We need a small underwater survey ROV for the archaeology teams that record wrecks and harbour sites. They work from open boats with two or three people. Today they depend on divers, who get short bottom times and poor notes. The pilot needs live video on the boat and must be able to look 60 degrees up and 60 degrees down without pitching the vehicle. It has to hover quietly beside fragile things. We'd build about five a year. Price it mid-range: a university department must be able to afford it, but losing one on a wreck costs more than a good part.

It works down to 30 m, in the sea and in lakes, on 50 m of line that one person can tend by hand. It should run 45 minutes with all its thrusters working and make half a metre a second through still water. It also carries 1 kg of extra gear, weighed in water. Teams will want to fix lamps and scale bars wherever the day's job needs them, with ordinary hand tools. Two people lift it, so 40 kg at most. It must fit a space 850 long, 850 wide and 550 high, not counting the lines, and hang from one lifting point.

Things go wrong out there. If the link drops, it must come up by itself. A diver next to it must be able to stop the propellers by hand, and a 12 mm finger mustn't reach them. A damaged thruster has to be swapped on the boat. They also need to recharge between dives without opening anything that keeps the electronics dry.

The designer's answer:

**What the brief turns into**

- Depth: 1025 × 9.81 × 30 = 0.30 MPa outside.
- Speed: treat the whole front, 0.738 × 0.44 m, as a solid plate with a drag coefficient of 1.2. At 0.5 m/s it drags 0.5 × 1025 × 0.25 × 1.2 × 0.325 = 50 N.
- Lifting: 36.2 kg in air, or 355 N at one point.
- Hovering: mass must equal displacement. The parts displace about 35.5 litres, or 36.4 kg of sea water, so the target mass is 36.2 kg.

**Seeing 60 degrees up and down**

1. *A dome, with the camera tilting inside it.* A flat window can't serve ±60 degrees, and refraction narrows an 80 degree view to about 58. The lens pupil, tilt axis and dome centre coincide, so the picture doesn't shift as the camera tilts.
2. *A standard servo drives the tilt.* Camera and cradle, about 0.16 kg some 30 mm off the axis, need 0.16 × 9.81 × 0.03 = 0.05 N m. The servo is rated 0.3 N m here. The joint is dry and needs no seal.

**Keeping 30 m of water out**

3. *One acrylic tube, 200 × 10 and 500 long.* Hoop stress is 0.3 × 200 / 20 = 3 MPa. Even an endless tube like it would buckle only at about 2 × 3000 / 0.86 × (10/190)³ = 1 MPa. The dome, 96 outside radius and 6 thick, sees 0.3 × 96 / 12 = 2.4 MPa. Aluminium would go deeper and cool better, but the depth doesn't need it, and the motor drivers' heat stays outside this hull.
4. *An aluminium rear cap.* A flat plate 12 thick over a 180 bore sees about 1.24 × 0.3 × (90/12)² = 21 MPa before its ports raise that. This is too much for acrylic under lasting load and easy for 6061-T6.
5. *Bolted face seals.* Each end has a 3.5 mm O-ring in a 2.8 mm groove, squeezed by 20 %. Eight M5 bolts close it.

**Power without a heavy tether**

6. *The battery is on board.* Sending 450 W at 25.9 V down 50 m takes 17 A. A 10 % drop over the 100 m loop needs 12 mm² of copper each way, which nobody tends by hand. A 15 Ah pack gives 15 / (4 × 4.4 + 0.5) = 0.83 h.
7. *A shorting plug on the rear cap is the main switch.* The charger plugs in there instead. Both end covers stay bolted, but the vent plug is opened while the pack charges. The cap's relief valve must be sized to pass a failing cell's gas alone, so that the vent can stay shut; this may take a larger port.

**Four thrusters that come off on the boat**

8. *Two thrusters heave and two surge, all outboard.* Only 40 mm remains between hull and rail, and a duct is 134 across. A frame that enclosed them would need 200 + 2 × 134 + 60 = 528 mm plus clearances. That is narrower overall and guards the ducts, but all five cross members grow by about 200 mm and a thruster no longer comes off sideways. Outboard, two clamp screws, a plug and a few cable ties free it.
9. *Direct drive.* For 27 N I estimate 0.34 N m at 1560 rpm with the seals, still to be tested. The motor gives 0.42 N m continuously and 0.57 N m peak, and no reducer is needed. All four axes are alike but for the propellers' hand. The surge pair, 580 apart, gives a turning couple of 27 × 0.58 = 15.7 N m.
10. *The upper 6000 bearing takes the thrust.* Thrust of 27 N, water pressure on the 10 mm shaft (24 N) and a 40 N wave washer add up to 91 N, which is small for this bearing. The washer outpushes reverse thrust, so the shaft doesn't shuttle.
11. *Two lip seals in tandem.* They are rated 5 bar and see 3.
12. *Finger grids at both ends of the duct.* The widest gap is 11 mm.

**A frame that takes knocks and extra gear**

13. *Slotted 30 × 30 aluminium profile.* Lamps clamp anywhere along it. Welded tube would be smoother in the water but needs a new bracket for every job.
14. *Bent hoops guard the dome.* In side view the dome lies at least 34 mm inside their outer edge. The inner faces stand 280 apart, which puts them 42 degrees off the lens axis, just outside the 40 degree half-view when the camera looks level.

**Hovering level, and coming up alone**

15. *A foam float on top, steel ballast low.* The float's 6.3 litres lift 6.3 × (1.025 − 0.08) = 6 kg. Sixteen plates of 155 g in water, twelve forward and four aft, trim it in the sea. For the 1 kg payload six come off and three move aft; for fresh water four come off forward and two aft. With both, all the ballast off would leave a lift of 0.16 + 16 × 0.155 − 1 − 35.5 × 0.025 = 0.75 kg, where 0.16 is the estimated lift in the sea, so the four aft plates stay on and 0.13 kg remains. A float 15 lower, with ten plates, would have 0.08 + 10 × 0.155 − 1 − 34.3 × 0.025 = −0.23 kg, and the vehicle would sink.
16. *The vehicle stays slightly light.* A watchdog drops the motor relays when the link fails, and it rises. A red knob under the port top rail opens the same coil circuit for a diver.

**Making five a year**

No part earns a mould.

- Frame: profile sawn, or bent soft and then aged; anodised.
- Hull: acrylic turned and milled, annealed, then cemented.
- Cans, lids and plates: 6061-T6, turned so that each bearing's seat shares a chucking with the spigot that centres it; anodised.
- Shafts: 316, turned and ground, with a hard-chromed seal track.
- Ducts, guards, propellers and camera mounts: sintered PA12, which forms grids and blades in one piece.
- Arms, bands, bails, tray: laser-cut sheet, bent where needed.
- Saddles and bearers: acetal. Float: milled foam.
- Bought: motors, drivers, bearings, seals, battery, computer, camera, servo, wet-mate connectors, brackets, zinc anodes.

**Cables**

- Thruster cables are tied inside the middle rails, rise at the rear posts and plug into the rear cap.
- Each kind of lead has its own sleeve thread, so no plug fits a socket of another kind.
- Tether and video line each hang in a slack bight behind a lanyard, so no pull reaches the plugs on the rear cap.

**Assembly and service**

1. Bolt up the two sides, join them with the cross members, and add ballast, saddles, arms and eye.
2. Build the thrusters. The shaft seals go on once the shaft stands in both bearings, before duct and propeller.
3. Cement the flanges on the tube and the dome in its retainer.
4. Build the tray on the rear cap, test it, slide it in, bolt both ends and pull a vacuum through the vent.
5. Lower the hull into its saddles and strap it.
6. Fit bearers, float and thrusters, plug in, tie the cables and trim in water.

For service, the rear cap draws the whole tray out, and the dome unbolts from the bow.

**Check against the brief**

| Target | Verdict |
|---|---|
| 850 × 850 × 550 | Met: 765 × 738 × 468 over the cable ties and their tails, 440 over the float |
| 40 kg | Met by estimate, 36.2 kg: once trimmed, it can't outweigh the 36.4 kg of water it displaces; to be weighed |
| 30 m | Stresses are low; to be pressure-tested |
| 45 minutes | 50 by calculation, with a new pack run flat; 45 take 18.1 × 0.75 = 13.6 Ah, so a pack that has lost a tenth misses. A larger pack, or when to replace it, has to be settled; to be tested |
| 0.5 m/s | Not shown: 54 N against a guessed 50 N; the thrust left at that speed and the lines' drag have to be worked out, then tested |
| ±60 degree view | Travel met; picture partly obstructed, see below |
| 1 kg payload | Not shown: with ballast removed, 0.16 + 6 × 0.155 − 1 = 0.09 kg of lift is left in the sea and 0.13 in fresh water, less than 1 % of the mass; lift and trim to be tested, and the plates settled by it |
| Sea and fresh water | Met by ballast: in fresh water ten plates, 1.55 kg, remain to take off; trim to be tested |
| 50 m of line, tended by hand | To be tested: one person has three thin lines, of 6, 5 and 4 mm |
| Live video, quiet hovering | Provided; to be tested |
| Lamps and bars anywhere | Met on the frame, with M6 slot nuts and a 5 mm hex key |
| One lifting point | Met in strength only: the eye is rated 300 kg, and the stern member sees about 355 × 280 / 4 / 1100 = 23 MPa at its hole, against a yield of 170, but the vehicle hangs bow down from it, see below; the lifting line, drawn on the port top rail, must be tied to the bridle before launch |
| Rises when the link fails | Provided; the 0.16 kg of lift, or 0.09 with the payload, must raise the lines too, so their weight in water has to be set; lift to be confirmed in water |
| Diver's stop | Provided; to be tested |
| 12 mm finger | 11 mm as drawn; a finger pushed against the printed bars has to be tried, and the rings set closer if it spreads them |
| Thruster swap on the boat | Met: two screws, a plug and cable ties |
| Charging without opening the dry hull | Missed in part: the covers stay on, but the vent plug must be open |
| Mid-range price | Not costed; to be priced, and the buyer's limit asked, before release |

Weak spots, none of them accepted yet:

- At full down tilt the front cross member lies across about 10 degrees of the picture, and the hoops' legs and the skids show at its sides. At either limit the last 4 degrees pass through the dome's retainer, which must be thinner. The buyer must be asked whether legs and skids may show. The cross member must move aft, out of the picture; how the hoops' feet are then tied, and how the ballast is split for a payload hung from it, has to be worked out.
- The lifting eye is at the stern, so the vehicle hangs about 50 degrees bow down and can topple on someone as it lands. A bridle from eye and hoops must hold the lifting line over the centre of mass; its legs have to be worked out, and when slack must stay clear of the ducts and the picture.
- Fresh water tilts it slightly. The plates that come off lie about 205 ahead of the centre of mass and 290 behind it, which leaves 4 × 205 − 2 × 290 = 240 towards bow up. Five off the bow alone, 5 × 205 = 1025, would tilt it 6 degrees, so this is about 1.4. With the payload as well it lies an estimated 3 degrees bow down. The bridle's fittings come on top, and 1 % of 36.2 kg is already 0.36 kg, so weighing in water must settle the number of plates.
- The ducts are the widest points and take side knocks; a bumper outside them, within the 850, has to be worked out.
- People will lift it by the heave thrusters. That puts an estimated 1.2 kN on one slot nut, against 3 to 4 kN for the slot. The bail over each thruster is 3 thick for this. At 2 it would reach about 182 MPa, against a yield of 205, and a snatch might bend it; at 3 it sees 182 × (2/3)² = 81 MPa.

Open points, not yet in the model below:

- Bridle, the relief valve's right size, the cross member's move, thinner retainer and duct bumper hold up its release.

design.py (build123d, millimetres) builds the pieces and their assembly, and ends with product, the parts list, where each made piece names the folder of its shop programs. Its other words: bodies: what moves as one, the first standing still; joins: how the copies of a body hold; joints: a tree, each at 0 in the pose drawn; holds_by: the pair that keeps a setting, or hand, or load; flexible: thin and springy; cables: drawn only; order: each copy with the way it comes from, and how far; show: about six seconds of the product at work; yearly: how many are made in a year; spec: the ratings, loads, sizes and flows of such a product; drives: what moves each axis; tools: tool points with their payload; balances: it walks, flies, swims or balances. Part 1 of 4:

FILE: design.py
"""Underwater survey ROV: slotted-profile frame, clear domed hull, four canned thrusters, tilting camera.
x points to port, y aft, z up."""
import math

from build123d import *


X, Y, Z = Vector(1, 0, 0), Vector(0, 1, 0), Vector(0, 0, 1)
UP = (Align.CENTER, Align.CENTER, Align.MIN)
DOWN = (Align.CENTER, Align.CENTER, Align.MAX)
SIDES = (1, -1)  # port, starboard
CLEAR = {3: 3.4, 4: 4.5, 5: 5.5, 6: 6.6, 8: 9}  # clearance holes, ISO 273
PITCH = {3: 0.5, 4: 0.7, 5: 0.8, 6: 1, 8: 1.25, 12: 1.5, 16: 1.5}  # M12 and M16 are the fine threads of the ports
WASHER_T, THICK_WASHER_T = 1.6, 3  # M6: ISO 7089 and DIN 7349
POINT = 0.3  # height of a drill's point over its diameter
WORKING_DEPTH = 30  # metres, or 3 bar: the vehicle's rating, whatever deeper one a bought fitting is sold with

# ---- Frame: profile 30 x 30, slot 8, for M6 hammer nuts
PROFILE, PROFILE_CORNER, CORE_D = 30, 2, 6.8
CORNER_HOLE_D, CORNER_HOLE_AT = 4.2, 11.5
SLOT_MOUTH, SLOT_LIP, SLOT_WIDE, SLOT_WALL, SLOT_DEEP = 8.2, 2.1, 16.5, 4.9, 9
SKID_W, SKID_H, SKID_HOLE_D, SKID_HOLE_AT = 50, 15, 9, 17
FRAME_W, FRAME_H, FRAME_L = 340, 390, 760
HOOP_R = 205  # on the profile's centre line
RAIL_TOP = 130
SIDE_X = (FRAME_W - PROFILE) / 2
INNER_X = FRAME_W / 2 - PROFILE
RAIL_Z = RAIL_TOP - PROFILE / 2
UNDER_TOP = FRAME_H - PROFILE
STERN_Y = FRAME_L - PROFILE / 2
HOOP_LEG = FRAME_H - PROFILE / 2 - HOOP_R - SKID_H
HOOP_TOP = FRAME_L - PROFILE / 2 - HOOP_R
RAIL_L, POST_L, CROSS_L = FRAME_L - 2 * PROFILE, UNDER_TOP - SKID_H, 2 * INNER_X
BRACKET, BRACKET_W, BRACKET_T, BRACKET_WEB, BRACKET_HOLE = 42, 28, 5, 3, 26
BRACKET_LUG, BRACKET_LUG_XS = (4, 8, 1.5), (8, 38)  # in the slot's mouth, against turning; those on the back are broken off
STERN_TAP, STERN_DRILL, STERN_WASHER_T = 20, 24, 4  # M8 in the core of the stern member: with a bracket beside it, each screw keeps the member from turning

# ---- Hull
HULL_Z = 232
TUBE_D, TUBE_WALL, TUBE_L = 200, 10, 500
BORE_D = TUBE_D - 2 * TUBE_WALL
FLANGE_D, FLANGE_T = 254, 25
TUBE_END_D, TUBE_END_L, SOCKET_DEEP, CEMENT_GAP = 198, 16, 15, 0.2  # cast tube is true to 1 mm only, so its ends are turned
BOLT_CIRCLE, BOLTS = 236, 8
FLANGE_WASHER = (5.3, 15, 1)  # ISO 7093
NUT_AF, NUT_H, NUT_RIM = 8, 5, (11.8, 1)  # flange nut M5, DIN 6923
DOWEL, DOWEL_R, DOWEL_TURN, DOWEL_HOLE, DOWEL_NOTCH_W = (4, 12), 109, 67.5, (4.1, 7.5), 4.2  # it stands in the rear flange, outside the O-ring, and clocks the cap and the tray
RING_D, RING_CORD, RING_GROOVE_W, RING_GROOVE_DEEP = 200, 3.5, 4.8, 2.8  # face seal, ISO 3601 groove
DOME_R, DOME_T = 90, 6
DOME_SEAT, DOME_FOOT_D = 5, 190  # the wall stands flat on a ledge of its retainer, and is cemented there
RETAINER_T, RETAINER_BORE, RETAINER_PILOT, PILOT_D = 15, 172, 5, 179.6  # retainer and cap enter their flanges
CAP_D, CAP_T, CAP_PILOT, CAP_RETAINER_BORE, CAP_RECESS_D = 222, 5, 7, 198, 223  # 12 thick over the bore
EDGE = 0.5  # edge break and lead-in
BOW_Y = 155  # front sealing face, centre of the dome and tilt axis
TUBE_Y = BOW_Y + FLANGE_T - SOCKET_DEEP
CAP_Y = TUBE_Y + TUBE_L + FLANGE_T - SOCKET_DEEP
PORT_D, PORT_TAP, PORT_HOLE_D = 12, 17, 12.2  # M12 x 1.5 ports: tapped in the lids, plain in the rear cap
HEAVE_PORT, SURGE_PORT, LOW_ROW = 20, 58, 38
LINE_PORT, HIGH_ROW = 36, 66
SENSE_PORT, SENSE_ROW, VENT_PORT, VENT_ROW = 38, -50, 66, -30
POWER_D, POWER_HOLE_D, POWER_ROW, POWER_SHANK, POWER_AF, POWER_RING_D = 16, 16.5, -60, 22, 24, 17
CABLE_PORTS = [(s * x, LOW_ROW) for x in (HEAVE_PORT, SURGE_PORT) for s in SIDES] + [(k * LINE_PORT, HIGH_ROW) for k in (-1, 0, 1)]
CAP_PORTS = CABLE_PORTS + [(VENT_PORT, VENT_ROW)] + [(s * SENSE_PORT, SENSE_ROW) for s in SIDES]
SOCKET_D, KEY_SOCKET_D, SOCKET_H, SOCKET_THREAD, SLEEVE_WALL, MATED_H = 16, 22, 20, 12, 3, 46  # wet-mate connectors with screwed sleeves
STOP_SOCKET_D, VIDEO_SOCKET_D, TETHER_SOCKET_D = 12, 14, 18  # each kind of lead has a sleeve thread and a number of poles of its own
BUTTON_ANODE, BUTTON_SEAT, BUTTON_TAP, BUTTON_DRILL, LID_ANODE_R, CAP_ANODE_AT = (16, 8), 4, 7.2, 8.4, 17, (-VENT_PORT, VENT_ROW)

# ---- Saddles, straps and ballast
SADDLE_T, SADDLE_TOP, SADDLE_FOOT, SADDLE_KEEL_W, SADDLE_PLAY, SADDLE_CORNER = 25, 156, 84, 190, 0.5, 4
SADDLE_BOLT_X, NUT_ROOM_D, SADDLE_TAP, SADDLE_DRILL = INNER_X - BRACKET_HOLE, 14, 19, 23
NUT_SLOT_W, NUT_SLOT_DROP, NUT_RECESS, SLOT_RUN_OUT = 8.2, 2, (13, 2.2), 20  # the front saddle keeps the dome's lowest nut from turning and from dropping, so its bolt is worked from the bow alone
SADDLE_YS = (BOW_Y + FLANGE_T, 422)  # front faces
LINER_T, LINER_SQUEEZE, LINER_ARC = 6, 2, 80  # each strap draws the tube into its sponge liner with about 200 N, and the sponge takes up the tube's tolerance
SEAT_R = TUBE_D / 2 + LINER_T - LINER_SQUEEZE
LINER_RUN = [(LINER_ARC, TUBE_D / 2)]
KEY_R, KEY_T, KEY_ARC = 112, 6, 50  # cemented under the tube behind the rear saddle: the saddles stand between it and the front flange, so the hull can't slide when the vehicle hangs
STRAP_W, STRAP_T, STRAP_BEND, STRAP_HOLE_X, STRAP_END_X = 20, 3, 3, 113, 125
STRAP_R = TUBE_D / 2
STRAP_FOOT = STRAP_END_X - STRAP_R - STRAP_T - STRAP_BEND
STRAP_LEG = HULL_Z - SADDLE_TOP - STRAP_T - STRAP_BEND
STRAP_RUN = [STRAP_FOOT, (90, STRAP_BEND), STRAP_LEG, (-180, STRAP_R), STRAP_LEG, (90, STRAP_BEND), STRAP_FOOT]
BALLAST_L, BALLAST_W, BALLAST_T, BALLAST_HOLE_X, BALLAST_BOLT_L = 190, 60, 2, 60, 40  # each plate weighs 155 g in water
BALLAST_PLATES = (12, 4)  # on the fore and the aft seat, as trimmed for sea water: (3, 7) with the payload, (8, 2) in fresh water, (0, 4) with both; either seat takes 13

# ---- Float
FLOAT_W, FLOAT_L, FLOAT_H, FLOAT_Y, FLOAT_EDGE = 268, 278, 80, 450, 6
BEARER, FRONT_BEARER_L, REAR_BEARER_L = 20, 410, FRAME_W
BEARER_YS = (FLOAT_Y + BEARER / 2, 610)
TIE_W, TIE_T, TIE_HEAD = 4.8, 1.3, (8, 7.9, 5.6)
BELLY_L, BELLY_Y = 120, (BEARER_YS[0] + BEARER_YS[1] - FLOAT_L) / 2 - FLOAT_Y  # hangs between the bearers
WELL_D, WELL_Y = 56, 645  # fingers and a spanner reach the rear flange's top nut through it
FLOAT_TIE_XS, TIE_HOLE_D = (-116, -50, 50, 116), 8
TAILED_TIES, TIE_TAIL = [(FLOAT_TIE_XS[1], 0), (FLOAT_TIE_XS[3], 0), (FLOAT_TIE_XS[3], 1)], 32  # x and bearer of the ties that keep their tails
TOP_TIE_TAIL, TOP_TIE_LEAN = 48, 50
ANODE, ANODE_Y, ANODE_SEAT = (26, 50, 16), 251, 13
WHITE_TIE_Y, TOP_TIE_Y, RAIL_TIE_Y, LINE_Y = 264, 514, 330, 645
LOOM_TIE_YS, LOOM_TIE_Z, LOOM_PITCH = (575, 675), 215, 8  # two cables run side by side inside each rail and post
SWITCH, SWITCH_Y, KNOB_D, KNOB_DOWN, KNOB_TRAVEL = (30, 32, 35), 670, 22, 20, 3
EYE_COLLAR, EYE_TAP, EYE_R, EYE_WIRE, EYE_UP = (25, 14), 12, 16, 8, 28  # a swivel eye nut on the stern member
EYE_ROOM_D = 50  # a scallop in the float's aft edge, in which the eye swivels with its lanyard
EYE_HOLE_D, EYE_SINK_D, EYE_SINK = 10.2, 14, 10  # its screw's head is sunk, so the cap's retainer, its top bolt and a straight driver pass under the member
EYE_SLEEVE = (8.2, 10, PROFILE - EYE_SINK)  # the screw is drawn to 10 N m against the sleeve, and so can't crush the slots
LINE_TIE_XS, LINE_TIE_UP, LANYARD_X, HITCH_X = (30, 54), 9, 86, 140

# ---- Thruster: z runs along the shaft, from the lower end of the motor can towards the cap
CAN_D = 70
CAN_BORE, CAN_STEP_D = 50.05, 48.8  # the stator's seat, and its shoulder, 1 clear of the windings
MOTOR_CAN_L, PLATE_T, DRIVER_CAN_L, LID_T, LID_ROUND = 88, 12, 52, 15, 10
WAIST_D, WAIST_L = 68, 41  # the clamp band's seat, which takes the thrust
DRIVER_CAN_Z = MOTOR_CAN_L + PLATE_T
LID_Z = DRIVER_CAN_Z + DRIVER_CAN_L
MOUTH_L, MOUTH_STEP = 1.5, 0.6  # lead-in for the O-rings
SPIGOT_D, SPIGOT_L, SPIGOT_SEAT = 49.95, 12, 13
GROOVE_D, GROOVE_W, GROOVE_AT, GROOVE_CORD = 46, 3.3, 4.5, 2.5  # piston seal, ISO 3601 groove
SCREW_R, CAN_TAP, CAN_DRILL, LID_SEAT, LID_SINK_D = 30, 13, 16, 6, 7.5
SCREW_SPOTS, NOSE_SPOTS, STACK_SPOTS = [[(SCREW_R * math.cos(math.radians(a)), SCREW_R * math.sin(math.radians(a))) for a in angles] for angles in (
    range(45, 360, 90), range(0, 360, 90), (50, 130, 225, 315))]  # duct, nose, and the long screws, whose uneven pitch lets plate and lid go on one way only
NOSE_SINK_D, NOSE_TAP, NOSE_DRILL = 6.72, 8, 10  # ISO 10642 M3
NOSE_T, NOSE_BOSS_D, NOSE_BOSS_L, NOSE_WEB_D = 6, 34, 12, 11  # the web backs the seals, and guides the shaft while the magnets enter the stator
SEAL_D, SEAL_W, SEALS = 22, 7, 2  # in tandem, with the room between their lips packed with grease
SEAL_DEEP = SEALS * SEAL_W + EDGE
BEARING_D, BEARING_W, BEARING_RING_D, RELIEF_D, RELIEF_L = 26, 8, 15.1, 22, 2  # bearing 6000
BEARING_SEAT_D = BEARING_D + 0.03  # the upper bearing is bonded in and takes the thrust; the lower one slides, so that the nose comes off for a new seal
LOW_BEARING_Z, HIGH_BEARING_Z = 3, 77
WAVE_WASHER_OD, WAVE_WASHER_ID, WAVE_WASHER_T, WAVE_WASHER_HIGH = 25.6, 21.4, 0.3, 1.4  # 3.2 high when free, so it presses with 40 N
STATOR_Z, STATOR_D, STACK_L, WINDING_L, STATOR_BORE, AIR_GAP, MAGNET_BORE, MAGNET_L = 28, 50, 14, 4, 35, 0.6, 26, 18
STATOR_RIM, STATOR_SLOTS, POLES, PHASE_D, PHASE_L, STATOR_TURN = 1.6, 18, 20, 1.4, 15, -100
COIL_OUT, COIL_IN = STATOR_D / 2 - STATOR_RIM, STATOR_BORE / 2 + 1.3
COIL_MID = (COIL_OUT + COIL_IN) / 2
HUB_D, HUB_BORE, HUB_COLLAR_D, HUB_COLLAR = 25.97, 12, 29, 2
MAGNET_Z = STATOR_Z + (STACK_L - MAGNET_L) / 2
HUB_Z, HUB_L = MAGNET_Z - HUB_COLLAR, MAGNET_L + HUB_COLLAR
BEARING_BORE, JOURNAL_D, RUN_OUT_D, RUN_OUT_L = 10, 10.01, 9.5, 1.1  # ground to m5
SEAL_TRACK_D, CHROME, SEAL_LEAD = 9.92, 0.03, 3  # hard chrome brings the track to 9.98, which the bearing still passes
SHOULDER_D, HUB_SEAT_D, NECK_D, PROP_SEAT_D, SHAFT_THREAD = 14, 12.02, 11.8, 8.4, 6  # the hub's seat is knurled; the lips pass thread and pin hole untouched (DIN 3760)
SHAFT_TOP, PROP_SEAT_Z, SHAFT_END, UNDERCUT_D, UNDERCUT_L, SHAFT_TAPER, SHAFT_BREAK = 85, -17.5, -55, 4.6, 2, 1.5, 0.2
PIN_D, PIN_L, PIN_WALL, PIN_Z = 3, 20, 0.6, -24  # spring pin, ISO 8752
LEAD_SLOT, LEAD_SLOT_R, GLAND_R = (14, 7), 17.5, 15  # the motor's plug passes the slot
DRIVER_PLUG, DRIVER_PLUG_SEAT, DRIVER_PLUG_KEY, DRIVER_PLUG_GRIP, DRIVER_SOCKET_YS = (12, 5.5, 5), 4, 2, 0.04, (-2, -12)  # motor, supply
DRIVER_D, DRIVER_H, DRIVER_SCREW_X, DRIVER_TAP, DRIVER_DRILL = 44, 10, 16, 8, 10
PROP_D, PROP_PITCH, BLADES, PROP_HUB_D, PROP_TOP, PROP_L, PROP_BORE = 116, 85, 3, 30, -21, 22, 8.5
THREAD_Z = PROP_TOP - PROP_L  # the nut draws its washer against the shaft's shoulder, and so can't crush the hub
BLADE_EDGE = 1
BLADE_ROWS = [(12, 20, 4.5), (28, 24, 3.6), (44, 24, 2.6), (60, 20, 2)]  # radius, chord, thickness
DUCT_D, DUCT_TOP, DUCT_END = 134, 5, -56
DUCT_BORE, DUCT_MOUTH_D, DUCT_FLARE = 120, 129, 18
FAIRING_T, FAIRING_SEAT, FAIRING_END_D, STRUT_T, STRUT_RISE, STRUT_TAPER = 13, 4, 44, 6, 4, 6
STAY_W, STAY_GAP, STAY_FORK, STAY_TURN = 24, 15, 4, 135  # rises from the duct's rim; its fork takes the clamp's ears
GUARD_D, GUARD_T, GUARD_SEAT_D, GUARD_SEAT_L, GUARD_SCREW_Z, PRINT_PLAY = 130, 6, 126, 10, -51, 0.4
SPOKES, SPOKE_W, GUARD_HUB_D, GUARD_RINGS, INLET_RINGS = 8, 2, 24, (23, 35.5, 48), (45, 55)  # no gap at either end passes a 12 mm finger; the bars are lenses in section, edge-on to the flow
BAIL_W, BAIL_T, BAIL_BEND, BAIL_FOOT_Z, BAIL_TOP_Z, BAIL_HOLE_ZS, BAIL_TAP, BAIL_DRILL = 16, 3, 16, 109, 173, (116, 128, 140), 5.5, 7
BAIL_LEG = BAIL_TOP_Z - BAIL_BEND - BAIL_FOOT_Z
BAIL_RUN = [BAIL_LEG, (-90, BAIL_BEND), CAN_D - 2 * BAIL_BEND, (-90, BAIL_BEND), BAIL_LEG]
GLAND_AF, GLAND_H, LID_SHANK, CAP_SHANK = 19, 9, 14, 20
GLAND_RING_D, GLAND_CORD, GLAND_GROOVE = 13, 1.5, (2, 1.2)  # the ring is squeezed by 20 %
CABLE_D, TETHER_D, SIGNAL_D, CORES_D = 7, 6, 4, 3.4

# ---- Thruster mounts
ARM_T, ARM_BEND, ARM_GAP, SURGE_BOLT_Y, SHEET_CORNER = 6, 9, 5, 10, 3
HEAVE_X, HEAVE_Y, HEAVE_Z, THRUSTER_TURN = 302, SADDLE_YS[1] + SADDLE_T + ARM_T / 2, 95, 45
SURGE_X, SURGE_Y, SURGE_Z = 290, 628, 200  # level with the centre of drag, and ahead of the frame's stern
BAND_W, BAND_T, BAND_BEND, BAND_TURN = 40, 2.5, 2.5, 72
BAND_Z = MOTOR_CAN_L - WAIST_L / 2
HEAVE_ARM_H = HEAVE_Z + BAND_Z + BAND_W / 2 - RAIL_TOP
BAND_ENDS, BAND_HOLES, BAND_SLIT = (100, 66), (-86, -55), 1.5  # the slit stays open, so that the inner screw squeezes the can
BAND_SWING, BAND_COS, BAND_SIN = WAIST_D / 2 + BAND_T + BAND_BEND, math.cos(math.radians(BAND_TURN)), math.sin(math.radians(BAND_TURN))
BAND_FLATS = [(BAND_SWING * BAND_COS - ARM_T / 2 - gap - BAND_T - BAND_BEND) / BAND_SIN for gap in (0, BAND_SLIT)]
BAND_EARS = [end - BAND_SWING * BAND_SIN - flat * BAND_COS for end, flat in zip(BAND_ENDS, BAND_FLATS)]
BAND_RUN = [BAND_EARS[0], (BAND_TURN, BAND_BEND), BAND_FLATS[0], (-180 - 2 * BAND_TURN, WAIST_D / 2), BAND_FLATS[1], (BAND_TURN, BAND_BEND), BAND_EARS[1]]
HEAVE_ARM_L = HEAVE_X - CAN_D / 2 - ARM_GAP - INNER_X
SURGE_ARM_L, SURGE_ARM_H = SURGE_X - CAN_D / 2 - ARM_GAP - FRAME_W / 2, SURGE_Z - RAIL_TOP + PROFILE
SURGE_ARM_RUN = [SURGE_ARM_H - ARM_T / 2 - ARM_BEND, (-90, ARM_BEND), SURGE_ARM_L - ARM_T - ARM_BEND]
HEAVE_ARM_HOLES = [(PROFILE / 2, BRACKET_HOLE), (-BRACKET_HOLE, -PROFILE / 2)] + [(HEAVE_X + x - INNER_X, HEAVE_Z + BAND_Z - RAIL_TOP) for x in BAND_HOLES]
SURGE_ARM_XS = [SURGE_X + x - FRAME_W / 2 for x in BAND_HOLES]

# ---- Inside the hull; heights count from the hull's axis
BULKHEAD_Y, BULKHEAD_T, BULKHEAD_D = 218, 6, 178  # it rests in the tube's raw bore
WINDOW, WINDOW_Z, SIDE_WINDOW_D, SIDE_WINDOW_AT = (56, 58), 18, 26, (52, 48)
TRAY_Z, TRAY_T, TRAY_W, TRAY_BEND, TRAY_LIP, TRAY_TAB, TRAY_TAB_W = -14, 3, 160, 3, 22, 28, 120
TRAY_Y, TRAY_END = BULKHEAD_Y + BULKHEAD_T, CAP_Y - CAP_PILOT
TRAY_L = TRAY_END - TRAY_Y
TAB_HOLE_X, TAB_HOLE_UP, CAP_TAP_XS, CAP_TAP, CAP_DRILL = 45, 19, (-50, -20, 20, 50), 8.1, 9.2
RUNNER_T, RUNNER_L, RUNNER_TOP, RUNNER_RAMP, RUNNER_HOLE_DOWN, RUNNER_PITCH = 4, 410, 7, (25, 8), 15.5, 170  # the tray slides on them; top and holes count down from the deck
RUNNER_X = TRAY_W / 2 - TRAY_T
RUNNER_DOWN = round(math.sqrt((BULKHEAD_D / 2) ** 2 - RUNNER_X ** 2) + TRAY_Z, 1)
RUNNER_YS = [k * RUNNER_PITCH for k in (-1, 0, 1)]
GROMMET_AT, GROMMET_HOLE, GROMMET_BORE, GROMMET_HEAD, GROMMET_L, GROMMET_BARB = (34, 600), 20, 17.4, (24, 1.5), 8, 0.5
BATTERY, BATTERY_Y, BATTERY_ROUND, PAD_T, PAD_SQUEEZE = (110, 230, 44), 370, 9, 8, 2.5  # the pads are squeezed by 31 %
HOLDER_W, HOLDER_T, HOLDER_BEND, HOLDER_HOLE_X, HOLDER_END_X, HOLDER_YS = 20, 1.5, 2, 65, 72, (320, 420)
TONGUE_W, TONGUE_LIP, TONGUE_PLAY = 24, 18, 2
HOLDER_DEEP = BATTERY[2] + PAD_T - PAD_SQUEEZE
HOLDER_FOOT = HOLDER_END_X - BATTERY[0] / 2 - HOLDER_T - HOLDER_BEND
HOLDER_LEG = HOLDER_DEEP - HOLDER_T - 2 * HOLDER_BEND
HOLDER_RUN = [HOLDER_FOOT, (90, HOLDER_BEND), HOLDER_LEG, (-90, HOLDER_BEND), BATTERY[0] - 2 * HOLDER_BEND, (-90, HOLDER_BEND), HOLDER_LEG, (90, HOLDER_BEND), HOLDER_FOOT]
COMPUTER, COMPUTER_Y = (108, 140, 44), 330
COMPUTER_EARS, EAR_T = (124, 120), 3
COMPUTER_PLUGS, PLUG_TURNS = [(0, -40), (0, 40), (-LINE_PORT, 40)], (0, 90, 90)  # camera, video line, tether
PLUG_SEAT, PLUG_RING, PLUG_BODY_D, PLUG_UP, PLUG_ARM, PLUG_GLAND = 8.5, (20, 5.5), 19, 17.5, 29, (17.4, 10)  # angled M12 plugs, IEC 61076-2-101
BOARD, BOARD_Y, BOARD_HOLES, BOARD_HOLE_D, STANDOFF_H = (130, 140, 1.6), 500, (120, 126), 3.2, 10
SOCKETS = {"J1": (-46, 24), "J2": (18, 62), "J3": (-18, 62), "J4": (45, 62), "J5": (-45, 62), "J6": (57, -4), "J7": (-40, -62), "J8": (-18, -62), "J9": (57, -24), "J10": (4, -62), "J11": (57, -44)}
MAIN_FUSE_AT, FUSE_PEG_D = (-24, 24), 2.4  # the holder of an ATO blade fuse
BATTERY_VOLTS, MOTOR_AMPS = 25.9, 4.4
COMPASS, COMPASS_Z, COMPASS_SCREW_X = (36, 22, 18), 68, 23
LINK, LINK_AT, LINK_SCREW_X, LINK_HOLE_D = (12, 22, 44), (-30, -64), 12, 20
PROBE, PROBE_AT, AFT_PROBE_AT, PROBE_LEAD_X = (26, 10, 4), (14, -79), (0, -82), 9  # one on the bulkhead and one on the rear cap, since water runs to the lower end
DRIER, DRIER_Y = (70, 24, 10), 634

# ---- Camera tilt: the origin is the dome's centre
CAMERA, CAMERA_BACK, LENS_D, LENS_FRONT, FOOT_THREAD = 38, 49, 18, 3, 6.35
CRADLE_IN, CRADLE_WALL, CHEEK_R, CRADLE_BACK, FLOOR_FRONT, FOOT_Y = 24, 4, 14, 44, 12, 30
HOOD_Z, HOOD_FRONT, HOOD_BACK = 30, 60, 34
CRADLE_X = CRADLE_IN + CRADLE_WALL
HORN_D, HORN_T, HORN_SCREW_Z, HORN_TOP, ACCESS_D = 22, 4, 8, 18, 5
SERVO, SERVO_UP, SERVO_AXIS, SERVO_EARS, SERVO_EAR_T, SERVO_HOLES = (40.4, 20, 36.7), 10, 10.1, 54.5, 2.5, (49.5, 10)  # standard servo case
SERVO_MID = SERVO[0] / 2 - SERVO_AXIS
SERVO_X = CRADLE_X + HORN_TOP
PIVOT_D, PIVOT_L, PIVOT_BOSS_D, PIVOT_BOSS_L, BUSH_D, BUSH_FLANGE, BUSH_L, PIVOT_PLAY = 6, 16, 10, 4, 8, (12, 1), 6, 0.3
PIVOT_SEAT_D, SERVO_PLAY, FOOT_SCREW_L = 6.1, 0.8, 11.1
PIVOT_X = CRADLE_X + PIVOT_BOSS_L + PIVOT_PLAY + BUSH_FLANGE[1]
FORK_T, FORK_H, FORK_FOOT_X, FORK_HOLE_X, FORK_HOLE_Z = 8, 42, 74, 66, 15
FORK_L = BULKHEAD_Y - BOW_Y
TILT = 60


def at(point, z_dir, x_dir=None):
    return Location(Plane(Vector(point), x_dir=x_dir, z_dir=z_dir))


def grid(pitches, x=0, y=0):
    return [(x + a * pitches[0] / 2, y + b * pitches[1] / 2) for a in SIDES for b in SIDES]


def slot_outline():
    """A T-slot that opens towards +y, with its mouth on y = 0."""
    half = [(SLOT_MOUTH / 2, 0), (SLOT_MOUTH / 2, -SLOT_LIP), (SLOT_WIDE / 2, -SLOT_LIP), (SLOT_WIDE / 2, -SLOT_WALL), (SLOT_WIDE / 2 - SLOT_DEEP + SLOT_WALL, -SLOT_DEEP)]
    return [(-x, y) for x, y in half] + half[::-1]


def profile_section():
    with BuildSketch() as section:
        RectangleRounded(PROFILE, PROFILE, PROFILE_CORNER)
        with Locations(*[Rot(0, 0, a) * Pos(0, PROFILE / 2) for a in range(0, 360, 90)]):
            Polygon(*slot_outline(), align=None, mode=Mode.SUBTRACT)
        Circle(CORE_D / 2, mode=Mode.SUBTRACT)
        with GridLocations(2 * CORNER_HOLE_AT, 2 * CORNER_HOLE_AT, 2, 2):
            Circle(CORNER_HOLE_D / 2, mode=Mode.SUBTRACT)
    return section.sketch


def skid_section():
    with BuildSketch() as section:
        RectangleRounded(SKID_W, SKID_H, PROFILE_CORNER)
        with Locations((0, SKID_H / 2)):
            Polygon(*slot_outline(), align=None, mode=Mode.SUBTRACT)
        with GridLocations(2 * SKID_HOLE_AT, 0, 2, 1):
            Circle(SKID_HOLE_D / 2, mode=Mode.SUBTRACT)
    return section.sketch


def strip_section(start, heading, run, thickness):
    """The edge of a bent strip. run: lengths of flats, and (angle to the left, inner radius); the metal lies left of start."""
    here, way, steps = Vector(start), Vector(1, 0).rotate(Axis.Z, heading), []
    for item in run:
        left = way.rotate(Axis.Z, 90)
        if isinstance(item, tuple):
            angle, radius = item
            centre = here + left * (radius + thickness if angle > 0 else -radius)
            marks = [(centre + (here - centre).rotate(Axis.Z, a), left.rotate(Axis.Z, a)) for a in (0, angle / 2, angle)]
            way = way.rotate(Axis.Z, angle)
        else:
            marks = [(here, left), (here + way * item, left)]
        steps.append(marks)
        here = marks[-1][0]
    with BuildSketch() as section:
        with BuildLine():
            for marks in steps:
                for side in (0, thickness):
                    (ThreePointArc if len(marks) == 3 else Line)(*[p + n * side for p, n in marks])
            for p, n in (steps[0][0], steps[-1][-1]):
                Line(p, p + n * thickness)
        make_face()
    return section.sketch


def tapped_hole(d, thread, drill):
    """What tap and drill take out below z = 0."""
    core = (d - PITCH[d]) / 2
    with BuildPart() as hole:
        with BuildSketch(Plane.XZ):
            Polygon((0, 0), (0, -drill - 2 * core * POINT), (core, -drill), (core, -thread), (d / 2, -thread), (d / 2, 0), align=None)
        revolve(axis=Axis.Z)
    return hole.part


def spigot_outline(z, way):
    """Radius and height round a sealing spigot, from its root at z to its end."""
    r, g = SPIGOT_D / 2, GROOVE_D / 2
    return [(a, z + way * b) for a, b in [(r, 0), (r, GROOVE_AT), (g, GROOVE_AT), (g, GROOVE_AT + GROOVE_W), (r, GROOVE_AT + GROOVE_W), (r, SPIGOT_L - EDGE), (r - EDGE, SPIGOT_L)]]


def mouth_outline(z, way):
    """Radius and height of a can's lead-in, from its end face at z into the bore."""
    return [(CAN_BORE / 2 + MOUTH_STEP, z), (CAN_BORE / 2, z + way * MOUTH_L)]


def circles(part, radius, z):
    return [e for e in part.edges().filter_by(GeomType.CIRCLE) if abs(e.radius - radius) < 0.01 and abs(e.arc_center.Z - z) < 0.01]


# ---------------------------------------------------------------- frame
HOOP_HOLE = (0, STERN_Y - PROFILE / 2, HOOP_LEG + HOOP_R)


def make_hoop():
    section = profile_section()
    with BuildPart() as hoop:
        extrude(section, amount=HOOP_LEG)
        revolve(hoop.faces().sort_by(Axis.Z)[-1], Axis((0, HOOP_R, HOOP_LEG), -X), 90)
        extrude(hoop.faces().sort_by(Axis.Y)[-1], amount=HOOP_TOP, dir=Y)
        with Locations(at(HOOP_HOLE, X)):
            Cylinder(CLEAR[8] / 2, PROFILE, mode=Mode.SUBTRACT)
    return hoop.part


def profile_bar(section, length):
    with BuildPart() as bar:
        extrude(section, amount=length)
    return bar.part


def make_skid():
    return profile_bar(skid_section(), FRAME_L)


def make_middle_rail():
    return profile_bar(profile_section(), RAIL_L)


def make_rear_post():
    return profile_bar(profile_section(), POST_L)


def make_cross_member():
    return profile_bar(profile_section(), CROSS_L)


def make_stern_member():
    bar = make_cross_member()
    with BuildPart() as member:
        add(bar)
        with Locations(at((0, 0, 0), Z), at((0, 0, CROSS_L), -Z)):
            Cylinder(8 / 2, STERN_TAP, align=UP, mode=Mode.SUBTRACT)
        with Locations(at((0, 0, CROSS_L / 2), Y)):
            Cylinder(EYE_HOLE_D / 2, PROFILE, mode=Mode.SUBTRACT)
        with Locations(at((0, -PROFILE / 2, CROSS_L / 2), Y)):
            Cylinder(EYE_SINK_D / 2, EYE_SINK, align=UP, mode=Mode.SUBTRACT)
    return member.part


BOLT_SPOTS = [(BOLT_CIRCLE / 2 * math.cos(k * math.tau / BOLTS), BOLT_CIRCLE / 2 * math.sin(k * math.tau / BOLTS)) for k in range(BOLTS)]
KEPT_NUT = (0, -BOLT_CIRCLE / 2)
NUT_NOTCHES = [(*BOLT_SPOTS[5], NUT_ROOM_D), (0, KEPT_NUT[1] - NUT_SLOT_DROP, NUT_SLOT_W), (*BOLT_SPOTS[7], NUT_ROOM_D)]  # for the front flange's three lowest nuts
DOWEL_AT = (DOWEL_R * math.cos(math.radians(DOWEL_TURN)), DOWEL_R * math.sin(math.radians(DOWEL_TURN)))


def open_slot(x, y, width, turn=90):
    """Round about x, y, and open towards turn."""
    with BuildSketch() as slot:
        with Locations(Location((x, y, 0), turn) * Pos(SLOT_RUN_OUT / 2, 0)):
            SlotCenterToCenter(SLOT_RUN_OUT, width)
    return slot.sketch


def saddle_section(notches=()):
    """Seen from the bow, about the hull's axis."""
    top, side, foot = SADDLE_TOP - HULL_Z, RAIL_TOP - PROFILE - HULL_Z, SADDLE_FOOT - HULL_Z
    half = [(SADDLE_KEEL_W / 2, foot), (SADDLE_KEEL_W / 2 + side - foot, side), (INNER_X - SADDLE_PLAY, side), (INNER_X - SADDLE_PLAY, top)]
    slots = [open_slot(*notch) for notch in notches]
    with BuildSketch() as section:
        Polygon(*half, *[(-x, y) for x, y in half[::-1]], align=None)
        fillet([v for v in section.vertices() if v.Y < top - 1 and (v.Y < side - 1 or abs(v.X) > INNER_X - 1)], SADDLE_CORNER)
        fillet([v for v in section.vertices() if abs(abs(v.X) - half[1][0]) < 0.01], 2 * SADDLE_CORNER)
        Circle(SEAT_R, mode=Mode.SUBTRACT)
        for slot in slots:
            add(slot, mode=Mode.SUBTRACT)
    return section.sketch


SADDLE_HOLES = [(s * SADDLE_BOLT_X, RAIL_Z - HULL_Z) for s in SIDES]
STRAP_TAPS = [(s * STRAP_HOLE_X, SADDLE_TOP - HULL_Z, SADDLE_T / 2) for s in SIDES]


def saddle_plate(section):
    hole = tapped_hole(6, SADDLE_TAP, SADDLE_DRILL)
    with BuildPart() as saddle:
        extrude(section, amount=SADDLE_T)
        with Locations(*SADDLE_HOLES):
            Hole(CLEAR[6] / 2)
        with Locations(*[at(point, Y) for point in STRAP_TAPS]):
            add(hole, mode=Mode.SUBTRACT)
    return saddle.part


def make_front_saddle():
    plate, recess = saddle_plate(saddle_section(NUT_NOTCHES)), Pos(0, 0, SADDLE_T) * open_slot(*KEPT_NUT, NUT_RECESS[0])
    with BuildPart() as saddle:
        add(plate)
        extrude(recess, amount=-NUT_RECESS[1], mode=Mode.SUBTRACT)  # for the kept nut's rim
    return saddle.part


def make_rear_saddle():
    return saddle_plate(saddle_section())


def make_saddle_liner():
    """Drawn at its free thickness, about the hull's axis, from straight below it."""
    section = strip_section((0, -TUBE_D / 2 - LINER_T), 0, LINER_RUN, LINER_T)
    with BuildPart() as liner:
        extrude(section, amount=STRAP_W / 2, both=True)
    return liner.part


def make_hull_key():
    """About the hull's axis."""
    with BuildPart() as key:
        with BuildSketch():
            Circle(KEY_R)
            Circle(TUBE_D / 2, mode=Mode.SUBTRACT)
            Rectangle(2 * KEY_R * math.sin(math.radians(KEY_ARC / 2)), KEY_R, align=(Align.CENTER, Align.MAX), mode=Mode.INTERSECT)
        extrude(amount=KEY_T)
    return key.part


def make_hull_strap():
    section = strip_section((-STRAP_END_X, 0), 0, STRAP_RUN, STRAP_T)
    with BuildPart() as strap:
        extrude(section, amount=STRAP_W / 2, both=True)
        with Locations(*[at((s * STRAP_HOLE_X, 0, 0), Y) for s in SIDES]):
            Hole(CLEAR[6] / 2)
    return strap.part


BALLAST_HOLES = [(s * BALLAST_HOLE_X, (BALLAST_W - PROFILE) / 2) for s in SIDES]


def make_ballast():
    with BuildPart() as ballast:
        Box(BALLAST_L, BALLAST_W, BALLAST_T, align=UP)
        fillet(ballast.edges().filter_by(Axis.Z), SHEET_CORNER)
        with Locations(*BALLAST_HOLES):
            Hole(CLEAR[6] / 2)
    return ballast.part


def float_bearer(length):
    with BuildPart() as bearer:
        Box(length, BEARER, BEARER, align=DOWN)
        with GridLocations(2 * SIDE_X, 0, 2, 1):
            Hole(CLEAR[6] / 2)
    return bearer.part


def make_front_bearer():
    return float_bearer(FRONT_BEARER_L)


def make_rear_bearer():
    return float_bearer(REAR_BEARER_L)


TIE_HOLES = [(x, y - FLOAT_Y - FLOAT_L / 2) for x in FLOAT_TIE_XS for y in (BEARER_YS[0] + BEARER / 2, BEARER_YS[1] - BEARER / 2, BEARER_YS[1] + BEARER / 2)]


WELL_AT, EYE_ROOM_AT = [(0, y - FLOAT_Y - FLOAT_L / 2) for y in (WELL_Y, STERN_Y)]


def make_float():
    with BuildPart() as block:
        Box(FLOAT_W, FLOAT_L, FLOAT_H, align=UP)
        fillet(block.edges().filter_by(Axis.Z), 2 * FLOAT_EDGE)
        fillet(block.faces().sort_by(Axis.Z)[-1].edges(), FLOAT_EDGE)
        with Locations((0, BELLY_Y)):
            Box(FLOAT_W, BELLY_L, BEARER, align=DOWN)
        with Locations(*TIE_HOLES):
            Hole(TIE_HOLE_D / 2)
        with Locations(WELL_AT):
            Hole(WELL_D / 2)
        with Locations(EYE_ROOM_AT):
            Hole(EYE_ROOM_D / 2)
    return block.part


# ---------------------------------------------------------------- hull
def make_hull_tube():
    with BuildPart() as tube:
        Cylinder(TUBE_END_D / 2, TUBE_L, align=UP)
        with Locations((0, 0, TUBE_END_L)):
            Cylinder(TUBE_D / 2, TUBE_L - 2 * TUBE_END_L, align=UP)
        Hole(BORE_D / 2)
        chamfer(circles(tube.part, TUBE_END_D / 2, 0) + circles(tube.part, TUBE_END_D / 2, TUBE_L), EDGE)
    return tube.part


def make_tube_flange():
    with BuildPart() as flange:
        Cylinder(FLANGE_D / 2, FLANGE_T, align=DOWN)
        Hole(BORE_D / 2)
        with Locations((0, 0, -FLANGE_T)):
            Cylinder((TUBE_END_D + CEMENT_GAP) / 2, SOCKET_DEEP, align=UP, mode=Mode.SUBTRACT)
        with BuildSketch():
            Circle(RING_D / 2 + RING_GROOVE_W)
            Circle(RING_D / 2, mode=Mode.SUBTRACT)
        extrude(amount=-RING_GROOVE_DEEP, mode=Mode.SUBTRACT)
        chamfer(circles(flange.part, BORE_D / 2, 0) + circles(flange.part, (TUBE_END_D + CEMENT_GAP) / 2, -FLANGE_T), EDGE)
        with Locations(*BOLT_SPOTS):
            Hole(CLEAR[5] / 2)
        with Locations(DOWEL_AT):
            Hole(DOWEL_HOLE[0] / 2, DOWEL_HOLE[1])
    return flange.part


def make_dome():
    with BuildPart() as dome:
        with BuildSketch(Plane.XZ):
            Circle(DOME_R + DOME_T)
            Circle(DOME_R, mode=Mode.SUBTRACT)
            with Locations((0, DOME_SEAT)):
                Rectangle(DOME_FOOT_D / 2, DOME_R + DOME_T, align=Align.MIN, mode=Mode.INTERSECT)
        revolve(axis=Axis.Z)
    return dome.part


DOME_SOCKET_D = DOME_FOOT_D + CEMENT_GAP


def make_dome_retainer():
    with BuildPart() as ring:
        Cylinder(FLANGE_D / 2, RETAINER_T, align=UP)
        Cylinder(PILOT_D / 2, RETAINER_PILOT, align=DOWN)
        with Locations((0, 0, RETAINER_T)):
            CounterBoreHole(RETAINER_BORE / 2, DOME_SOCKET_D / 2, RETAINER_T - DOME_SEAT)
        chamfer(circles(ring.part, DOME_SOCKET_D / 2, RETAINER_T) + circles(ring.part, PILOT_D / 2, -RETAINER_PILOT), EDGE)
        with Locations(*BOLT_SPOTS):
            Hole(CLEAR[5] / 2)
    return ring.part


def make_cap_retainer():
    with BuildPart() as ring:
        Cylinder(FLANGE_D / 2, RETAINER_T, align=UP)
        Hole(CAP_RETAINER_BORE / 2)
        Cylinder(CAP_RECESS_D / 2, CAP_T, align=UP, mode=Mode.SUBTRACT)
        chamfer(circles(ring.part, CAP_RECESS_D / 2, 0), EDGE)
        with Locations(*BOLT_SPOTS):
            Hole(CLEAR[5] / 2)
    return ring.part


CAP_TAPS = [(x, TRAY_Z - TRAY_T + TAB_HOLE_UP) for x in CAP_TAP_XS]


def make_rear_cap():
    tray_hole, anode_hole = tapped_hole(4, CAP_TAP, CAP_DRILL), tapped_hole(4, BUTTON_TAP, BUTTON_DRILL)
    notch = open_slot(*DOWEL_AT, DOWEL_NOTCH_W, DOWEL_TURN)
    with BuildPart() as cap:
        Cylinder(CAP_D / 2, CAP_T, align=UP)
        extrude(notch, amount=CAP_T, mode=Mode.SUBTRACT)
        Cylinder(PILOT_D / 2, CAP_PILOT, align=DOWN)
        chamfer(circles(cap.part, PILOT_D / 2, -CAP_PILOT), EDGE)
        with Locations(*CAP_PORTS):
            Hole(PORT_HOLE_D / 2)
        with Locations((0, POWER_ROW)):
            Hole(POWER_HOLE_D / 2)
        with Locations(*[at((x, y, -CAP_PILOT), -Z) for x, y in CAP_TAPS + [AFT_PROBE_AT]]):
            add(tray_hole, mode=Mode.SUBTRACT)
        with Locations((*CAP_ANODE_AT, CAP_T)):
            add(anode_hole, mode=Mode.SUBTRACT)
    return cap.part


# ---------------------------------------------------------------- inside the hull
BULKHEAD_HOLES = ([(s * FORK_HOLE_X, k * FORK_HOLE_Z, CLEAR[4]) for s in SIDES for k in SIDES] + [(s * TAB_HOLE_X, TRAY_Z - TAB_HOLE_UP, CLEAR[4]) for s in SIDES]
                  + [(s * COMPASS_SCREW_X, COMPASS_Z, CLEAR[4]) for s in SIDES] + [(LINK_AT[0] + s * (LINK_SCREW_X + LINK[0] / 2), LINK_AT[1] + LINK[0] / 2, CLEAR[4]) for s in SIDES]
                  + [(*PROBE_AT, CLEAR[4])])


def make_bulkhead():
    with BuildPart() as bulkhead:
        with BuildSketch():
            Circle(BULKHEAD_D / 2)
            with Locations((0, WINDOW_Z)):
                RectangleRounded(*WINDOW, 4 * SHEET_CORNER, mode=Mode.SUBTRACT)
            with Locations(*[(s * SIDE_WINDOW_AT[0], SIDE_WINDOW_AT[1]) for s in SIDES]):
                Circle(SIDE_WINDOW_D / 2, mode=Mode.SUBTRACT)
            with Locations(LINK_AT):
                Circle(LINK_HOLE_D / 2, mode=Mode.SUBTRACT)
            for x, y, d in BULKHEAD_HOLES:
                with Locations((x, y)):
                    Circle(d / 2, mode=Mode.SUBTRACT)
        extrude(amount=BULKHEAD_T)
    return bulkhead.part


TRAY_HOLES = ([(x, y - TRAY_Y, CLEAR[4]) for x, y in grid(COMPUTER_EARS, y=COMPUTER_Y)] + [(x, y - TRAY_Y, CLEAR[3]) for x, y in grid(BOARD_HOLES, y=BOARD_Y)]
              + [(s * HOLDER_HOLE_X, y - TRAY_Y, CLEAR[4]) for y in HOLDER_YS for s in SIDES] + [(GROMMET_AT[0], GROMMET_AT[1] - TRAY_Y, GROMMET_HOLE)])
TRAY_KNEE = TRAY_T + TRAY_BEND
TRAY_RELIEF = 3 * TRAY_T


def make_tray():
    """The underside lies on z = 0, the bow end on y = 0."""
    across = strip_section((-TRAY_W / 2 + TRAY_T, TRAY_T - TRAY_LIP), 90, [TRAY_LIP - TRAY_KNEE, (-90, TRAY_BEND), TRAY_W - 2 * TRAY_KNEE, (-90, TRAY_BEND), TRAY_LIP - TRAY_KNEE], TRAY_T)
    along = strip_section((TRAY_T, TRAY_T - TRAY_TAB), 90, [TRAY_TAB - TRAY_KNEE, (-90, TRAY_BEND), TRAY_L - 2 * TRAY_KNEE, (90, TRAY_BEND), TRAY_TAB - TRAY_KNEE], TRAY_T)
    with BuildPart() as tray:
        with BuildSketch(Plane.XZ.offset(-TRAY_KNEE - TRAY_RELIEF)):
            add(across)
        extrude(amount=TRAY_L - 2 * (TRAY_KNEE + TRAY_RELIEF), dir=Y)
        with BuildSketch(Plane.YZ):
            add(along)
        extrude(amount=TRAY_TAB_W / 2, both=True)
        with BuildSketch():
            for x, y, d in TRAY_HOLES:
                with Locations((x, y)):
                    Circle(d / 2)
        extrude(amount=TRAY_T, mode=Mode.SUBTRACT)
        with Locations(*[at((s * TAB_HOLE_X, 0, TRAY_T - TAB_HOLE_UP), Y) for s in SIDES], *[at((x, TRAY_L, TAB_HOLE_UP), Y) for x in CAP_TAP_XS]):
            Cylinder(CLEAR[4] / 2, 2 * TRAY_T, mode=Mode.SUBTRACT)
        with Locations(*[at((0, TRAY_L / 2 + y, TRAY_T - RUNNER_HOLE_DOWN), X) for y in RUNNER_YS]):
            Hole(CLEAR[3] / 2)
    return tray.part


def make_tray_runner():
    """y = 0 is the level of the deck."""
    half = [(RUNNER_L / 2 - RUNNER_RAMP[0], -RUNNER_DOWN), (RUNNER_L / 2, RUNNER_RAMP[1] - RUNNER_DOWN), (RUNNER_L / 2, -RUNNER_TOP)]
    with BuildPart() as runner:
        with BuildSketch() as face:
            Polygon(*half, *[(-x, y) for x, y in half[::-1]], align=None)
            fillet(face.vertices(), SHEET_CORNER)
            with Locations(*[(x, -RUNNER_HOLE_DOWN) for x in RUNNER_YS]):
                Circle(CLEAR[3] / 2, mode=Mode.SUBTRACT)
        extrude(amount=RUNNER_T / 2, both=True)
    return runner.part


HOLDER_REACH = BATTERY[1] / 2 - (BATTERY_Y - HOLDER_YS[0]) + TONGUE_PLAY


def make_battery_holder():
    """A stirrup, with a tongue that turns up at the battery's end."""
    stirrup = strip_section((-HOLDER_END_X, 0), 0, HOLDER_RUN, HOLDER_T)
    tongue = strip_section((0, HOLDER_DEEP), 0, [HOLDER_REACH - HOLDER_BEND, (-90, HOLDER_BEND), TONGUE_LIP - HOLDER_BEND], HOLDER_T)
    with BuildPart() as holder:
        extrude(stirrup, amount=HOLDER_W / 2, both=True)
        with BuildSketch(Plane.ZY):
            add(tongue)
        extrude(amount=TONGUE_W / 2, both=True)
        with Locations(*[at((s * HOLDER_HOLE_X, 0, 0), Y) for s in SIDES]):
            Hole(CLEAR[4] / 2)
    return holder.part


PAD = (BATTERY[0] - 2 * BATTERY_ROUND, HOLDER_W)  # one over each holder


def make_battery_pad():
    with BuildPart() as pad:
        with BuildSketch():
            RectangleRounded(*PAD, SHEET_CORNER)
        extrude(amount=PAD_T)
    return pad.part


def make_main_board():
    with BuildPart() as board:
        Box(*BOARD, align=UP)
        with Locations(*grid(BOARD_HOLES)):
            Hole(BOARD_HOLE_D / 2)
        with Locations(MAIN_FUSE_AT):
            Hole(FUSE_PEG_D / 2)
    return board.part

def make_camera_cradle():
    floor = -CAMERA / 2 - CRADLE_WALL
    with BuildPart() as cradle:
        with BuildSketch(Plane.YZ):  # two cheeks, with the floor and the roof between them
            Polygon((FLOOR_FRONT, floor), (CRADLE_BACK, floor), (CRADLE_BACK, CAMERA / 2), (HOOD_BACK, HOOD_Z + CRADLE_WALL), (-CHEEK_R, HOOD_Z + CRADLE_WALL), (-CHEEK_R, 0), align=None)
            Circle(CHEEK_R)
        extrude(amount=CRADLE_X, both=True)
        with Locations((0, 0, -CAMERA / 2)):
            Box(2 * CRADLE_IN, 4 * CRADLE_BACK, HOOD_Z + CAMERA / 2, align=UP, mode=Mode.SUBTRACT)
        with BuildSketch(Plane.XY.offset(HOOD_Z)):  # sun hood
            with Locations((0, -CHEEK_R)):
                Ellipse(CRADLE_X, HOOD_FRONT - CHEEK_R)
                Rectangle(2 * CRADLE_X, 2 * HOOD_FRONT, align=(Align.CENTER, Align.MIN), mode=Mode.SUBTRACT)
        extrude(amount=CRADLE_WALL)
        with Locations(at((CRADLE_X, 0, 0), X)):
            Cylinder(PIVOT_BOSS_D / 2, PIVOT_BOSS_L, align=UP)
            Cylinder(PIVOT_SEAT_D / 2, 2 * CRADLE_WALL + 1, mode=Mode.SUBTRACT)
        for x, d in (-CRADLE_X, CLEAR[3]), (CRADLE_X, ACCESS_D):  # horn screws, and the driver's way to them
            with Locations(*[at((x, 0, s * HORN_SCREW_Z), X) for s in SIDES]):
                Cylinder(d / 2, 2 * CRADLE_WALL + 1, mode=Mode.SUBTRACT)
        with Locations((0, FOOT_Y, floor)):  # 1/4-20 camera screw
            Cylinder(CLEAR[6] / 2, CRADLE_WALL, align=UP, mode=Mode.SUBTRACT)
        with GridLocations(CAMERA + PRINT_PLAY + CRADLE_IN - CAMERA / 2, 0, 2, 1):  # fences that keep the camera straight
            with Locations((0, FOOT_Y, -CAMERA / 2)):
                Box(CRADLE_IN - CAMERA / 2, 2 * (CRADLE_BACK - FOOT_Y), CRADLE_WALL, align=UP)
    return cradle.part


def fork_arm(inner, front):
    """An L that stands on the bulkhead: its arm lies outboard of x = inner and reaches forward to y = -front."""
    with BuildPart() as arm:
        with BuildSketch():
            Polygon((inner, -front), (inner + FORK_T, -front), (inner + FORK_T, FORK_L - FORK_T), (FORK_FOOT_X, FORK_L - FORK_T), (FORK_FOOT_X, FORK_L), (inner, FORK_L), align=None)
        extrude(amount=FORK_H / 2, both=True)
        fillet(arm.edges().filter_by(Axis.Z).sort_by_distance((inner + FORK_T, FORK_L - FORK_T, 0))[0], SHEET_CORNER)
        fillet(arm.edges().filter_by(Axis.X).group_by(Axis.Y)[0], FORK_T)
        with Locations(*[at((FORK_HOLE_X, FORK_L, s * FORK_HOLE_Z), Y) for s in SIDES]):
            Hole(CLEAR[4] / 2, FORK_T)
    return arm.part


SERVO_SCREWS = grid(SERVO_HOLES, x=SERVO_MID)


def make_servo_bracket():
    """A fork, open towards -z: the servo drops in sideways with its lead and its horn on."""
    blank = fork_arm(SERVO_X, SERVO_EARS / 2 - SERVO_MID + SHEET_CORNER)
    with BuildPart() as bracket:
        add(blank)
        with BuildSketch(Plane.YZ.offset(SERVO_X)):
            with Locations((SERVO_MID, (SERVO[1] + SERVO_PLAY) / 2)):
                Rectangle(SERVO[0] + SERVO_PLAY, FORK_H, align=(Align.CENTER, Align.MAX))
            with Locations((SERVO_MID, -FORK_H / 2)):  # lead-in
                Trapezoid(SERVO[0] + SERVO_PLAY + 4 * EDGE, 2 * EDGE, 45, align=(Align.CENTER, Align.MIN))
            with Locations(*SERVO_SCREWS):
                Circle(1.4)  # pilots for 3.5 screws
        extrude(amount=FORK_T, mode=Mode.SUBTRACT)
    return bracket.part


def make_pivot_bracket():
    blank = fork_arm(PIVOT_X, BUSH_FLANGE[0])
    with BuildPart() as bracket:
        add(blank)
        with Locations(at((PIVOT_X, 0, 0), -X)):
            CounterSinkHole(BUSH_D / 2, BUSH_D / 2 + EDGE, FORK_T + 1, 90)
    return bracket.part


# ---------------------------------------------------------------- thruster
def make_motor_can():
    hole, nose_hole = tapped_hole(4, CAN_TAP, CAN_DRILL), tapped_hole(3, NOSE_TAP, NOSE_DRILL)
    r, waist, bore, step = CAN_D / 2, WAIST_D / 2, CAN_BORE / 2, CAN_STEP_D / 2
    with BuildPart() as can:
        with BuildSketch(Plane.XZ):
            Polygon((r, 0), (r, MOTOR_CAN_L - WAIST_L), (waist, MOTOR_CAN_L - WAIST_L), (waist, MOTOR_CAN_L), *mouth_outline(MOTOR_CAN_L, -1),
                    (bore, STATOR_Z), (step, STATOR_Z), (step, SPIGOT_SEAT), (bore, SPIGOT_SEAT), *mouth_outline(0, 1)[::-1], align=None)
        revolve(axis=Axis.Z)
        chamfer(circles(can.part, r, 0) + circles(can.part, waist, MOTOR_CAN_L), EDGE)
        with Locations(*[at((x, y, 0), -Z) for x, y in SCREW_SPOTS], *[(x, y, MOTOR_CAN_L) for x, y in STACK_SPOTS]):
            add(hole, mode=Mode.SUBTRACT)
        with Locations(*[at((x, y, 0), -Z) for x, y in NOSE_SPOTS]):
            add(nose_hole, mode=Mode.SUBTRACT)
    return can.part


NOSE_END, NOSE_SEAT = -NOSE_T - NOSE_BOSS_L, LOW_BEARING_Z - WAVE_WASHER_HIGH


def make_nose():
    r, boss = CAN_D / 2, NOSE_BOSS_D / 2
    with BuildPart() as nose:
        with BuildSketch(Plane.XZ):
            Polygon((0, NOSE_END), (boss, NOSE_END), (boss, -NOSE_T), (r, -NOSE_T), (r, 0), *spigot_outline(0, 1), (0, SPIGOT_L), align=None)
        revolve(axis=Axis.Z)
        with Locations((0, 0, SPIGOT_L)):
            CounterBoreHole(NOSE_WEB_D / 2, BEARING_SEAT_D / 2, SPIGOT_L - NOSE_SEAT)
            Hole(RELIEF_D / 2, SPIGOT_L - NOSE_SEAT + RELIEF_L)
        with Locations((0, 0, NOSE_END)):
            Cylinder(SEAL_D / 2, SEAL_DEEP, align=UP, mode=Mode.SUBTRACT)
        chamfer(circles(nose.part, BEARING_SEAT_D / 2, SPIGOT_L) + circles(nose.part, SEAL_D / 2, NOSE_END) + circles(nose.part, boss, NOSE_END), EDGE)
        with Locations(*SCREW_SPOTS):
            Hole(CLEAR[4] / 2)
        with Locations(*[at((x, y, -NOSE_T), -Z) for x, y in NOSE_SPOTS]):
            CounterSinkHole(CLEAR[3] / 2, NOSE_SINK_D / 2, counter_sink_angle=90)
    return nose.part


PLATE_SEAT = HIGH_BEARING_Z + BEARING_W - MOTOR_CAN_L


def make_bearing_plate():
    hole = tapped_hole(3, DRIVER_TAP, DRIVER_DRILL)
    with BuildPart() as plate:
        with BuildSketch(Plane.XZ):
            Polygon((0, -SPIGOT_L), *spigot_outline(0, -1)[::-1], (CAN_D / 2, 0), (CAN_D / 2, PLATE_T), *spigot_outline(PLATE_T, 1), (0, PLATE_T + SPIGOT_L), align=None)
        revolve(axis=Axis.Z)
        with Locations((0, 0, -SPIGOT_L)):
            Cylinder(BEARING_SEAT_D / 2, SPIGOT_L + PLATE_SEAT, align=UP, mode=Mode.SUBTRACT)
            Cylinder(RELIEF_D / 2, SPIGOT_L + PLATE_SEAT + RELIEF_L, align=UP, mode=Mode.SUBTRACT)
        chamfer(circles(plate.part, BEARING_SEAT_D / 2, -SPIGOT_L), EDGE)
        with Locations(*STACK_SPOTS):
            Hole(CLEAR[4] / 2)
        with BuildSketch():
            with Locations((0, LEAD_SLOT_R)):
                SlotOverall(*LEAD_SLOT)
        extrude(amount=PLATE_T + SPIGOT_L, both=True, mode=Mode.SUBTRACT)
        with Locations(*[(s * DRIVER_SCREW_X, 0, PLATE_T + SPIGOT_L) for s in SIDES]):
            add(hole, mode=Mode.SUBTRACT)
    return plate.part


def make_driver_can():
    hole = tapped_hole(3, BAIL_TAP, BAIL_DRILL)
    r = CAN_D / 2
    with BuildPart() as can:
        with BuildSketch(Plane.XZ):
            Polygon((r, 0), (r, DRIVER_CAN_L), *mouth_outline(DRIVER_CAN_L, -1), *mouth_outline(0, 1)[::-1], align=None)
        revolve(axis=Axis.Z)
        chamfer(circles(can.part, r, 0) + circles(can.part, r, DRIVER_CAN_L), EDGE)
        with Locations(*STACK_SPOTS):
            Hole(CLEAR[4] / 2)
        with Locations(*[at((s * r, 0, z - DRIVER_CAN_Z), X * s) for s in SIDES for z in BAIL_HOLE_ZS]):
            add(hole, mode=Mode.SUBTRACT)
    return can.part


def make_can_lid():
    hole = tapped_hole(4, BUTTON_TAP, BUTTON_DRILL)
    with BuildPart() as lid:
        with BuildSketch(Plane.XZ):
            Polygon((0, -SPIGOT_L), *spigot_outline(0, -1)[::-1], (CAN_D / 2, 0), (CAN_D / 2, LID_T), (0, LID_T), align=None)
        revolve(axis=Axis.Z)
        fillet(circles(lid.part, CAN_D / 2, LID_T), LID_ROUND)
        with Locations(*[(x, y, LID_T) for x, y in STACK_SPOTS]):
            CounterBoreHole(CLEAR[4] / 2, LID_SINK_D / 2, LID_T - LID_SEAT)
        with Locations((0, -GLAND_R, LID_T)):
            CounterBoreHole((PORT_D - PITCH[PORT_D]) / 2, PORT_D / 2, PORT_TAP)
        with Locations((0, LID_ANODE_R, LID_T)):
            add(hole, mode=Mode.SUBTRACT)
    return lid.part


# Radius and height, from each end to the shoulder; each seat begins with a taper.
SHOULDER_Z = LOW_BEARING_Z + BEARING_W
SHAFT_UPPER = [(JOURNAL_D / 2 - EDGE, SHAFT_TOP), (JOURNAL_D / 2, SHAFT_TOP - EDGE), (JOURNAL_D / 2, HIGH_BEARING_Z), (NECK_D / 2, HIGH_BEARING_Z),
               (NECK_D / 2, HUB_Z + HUB_L + SHAFT_TAPER), (HUB_SEAT_D / 2, HUB_Z + HUB_L), (HUB_SEAT_D / 2, HUB_Z), (SHOULDER_D / 2, HUB_Z), (SHOULDER_D / 2, SHOULDER_Z)]
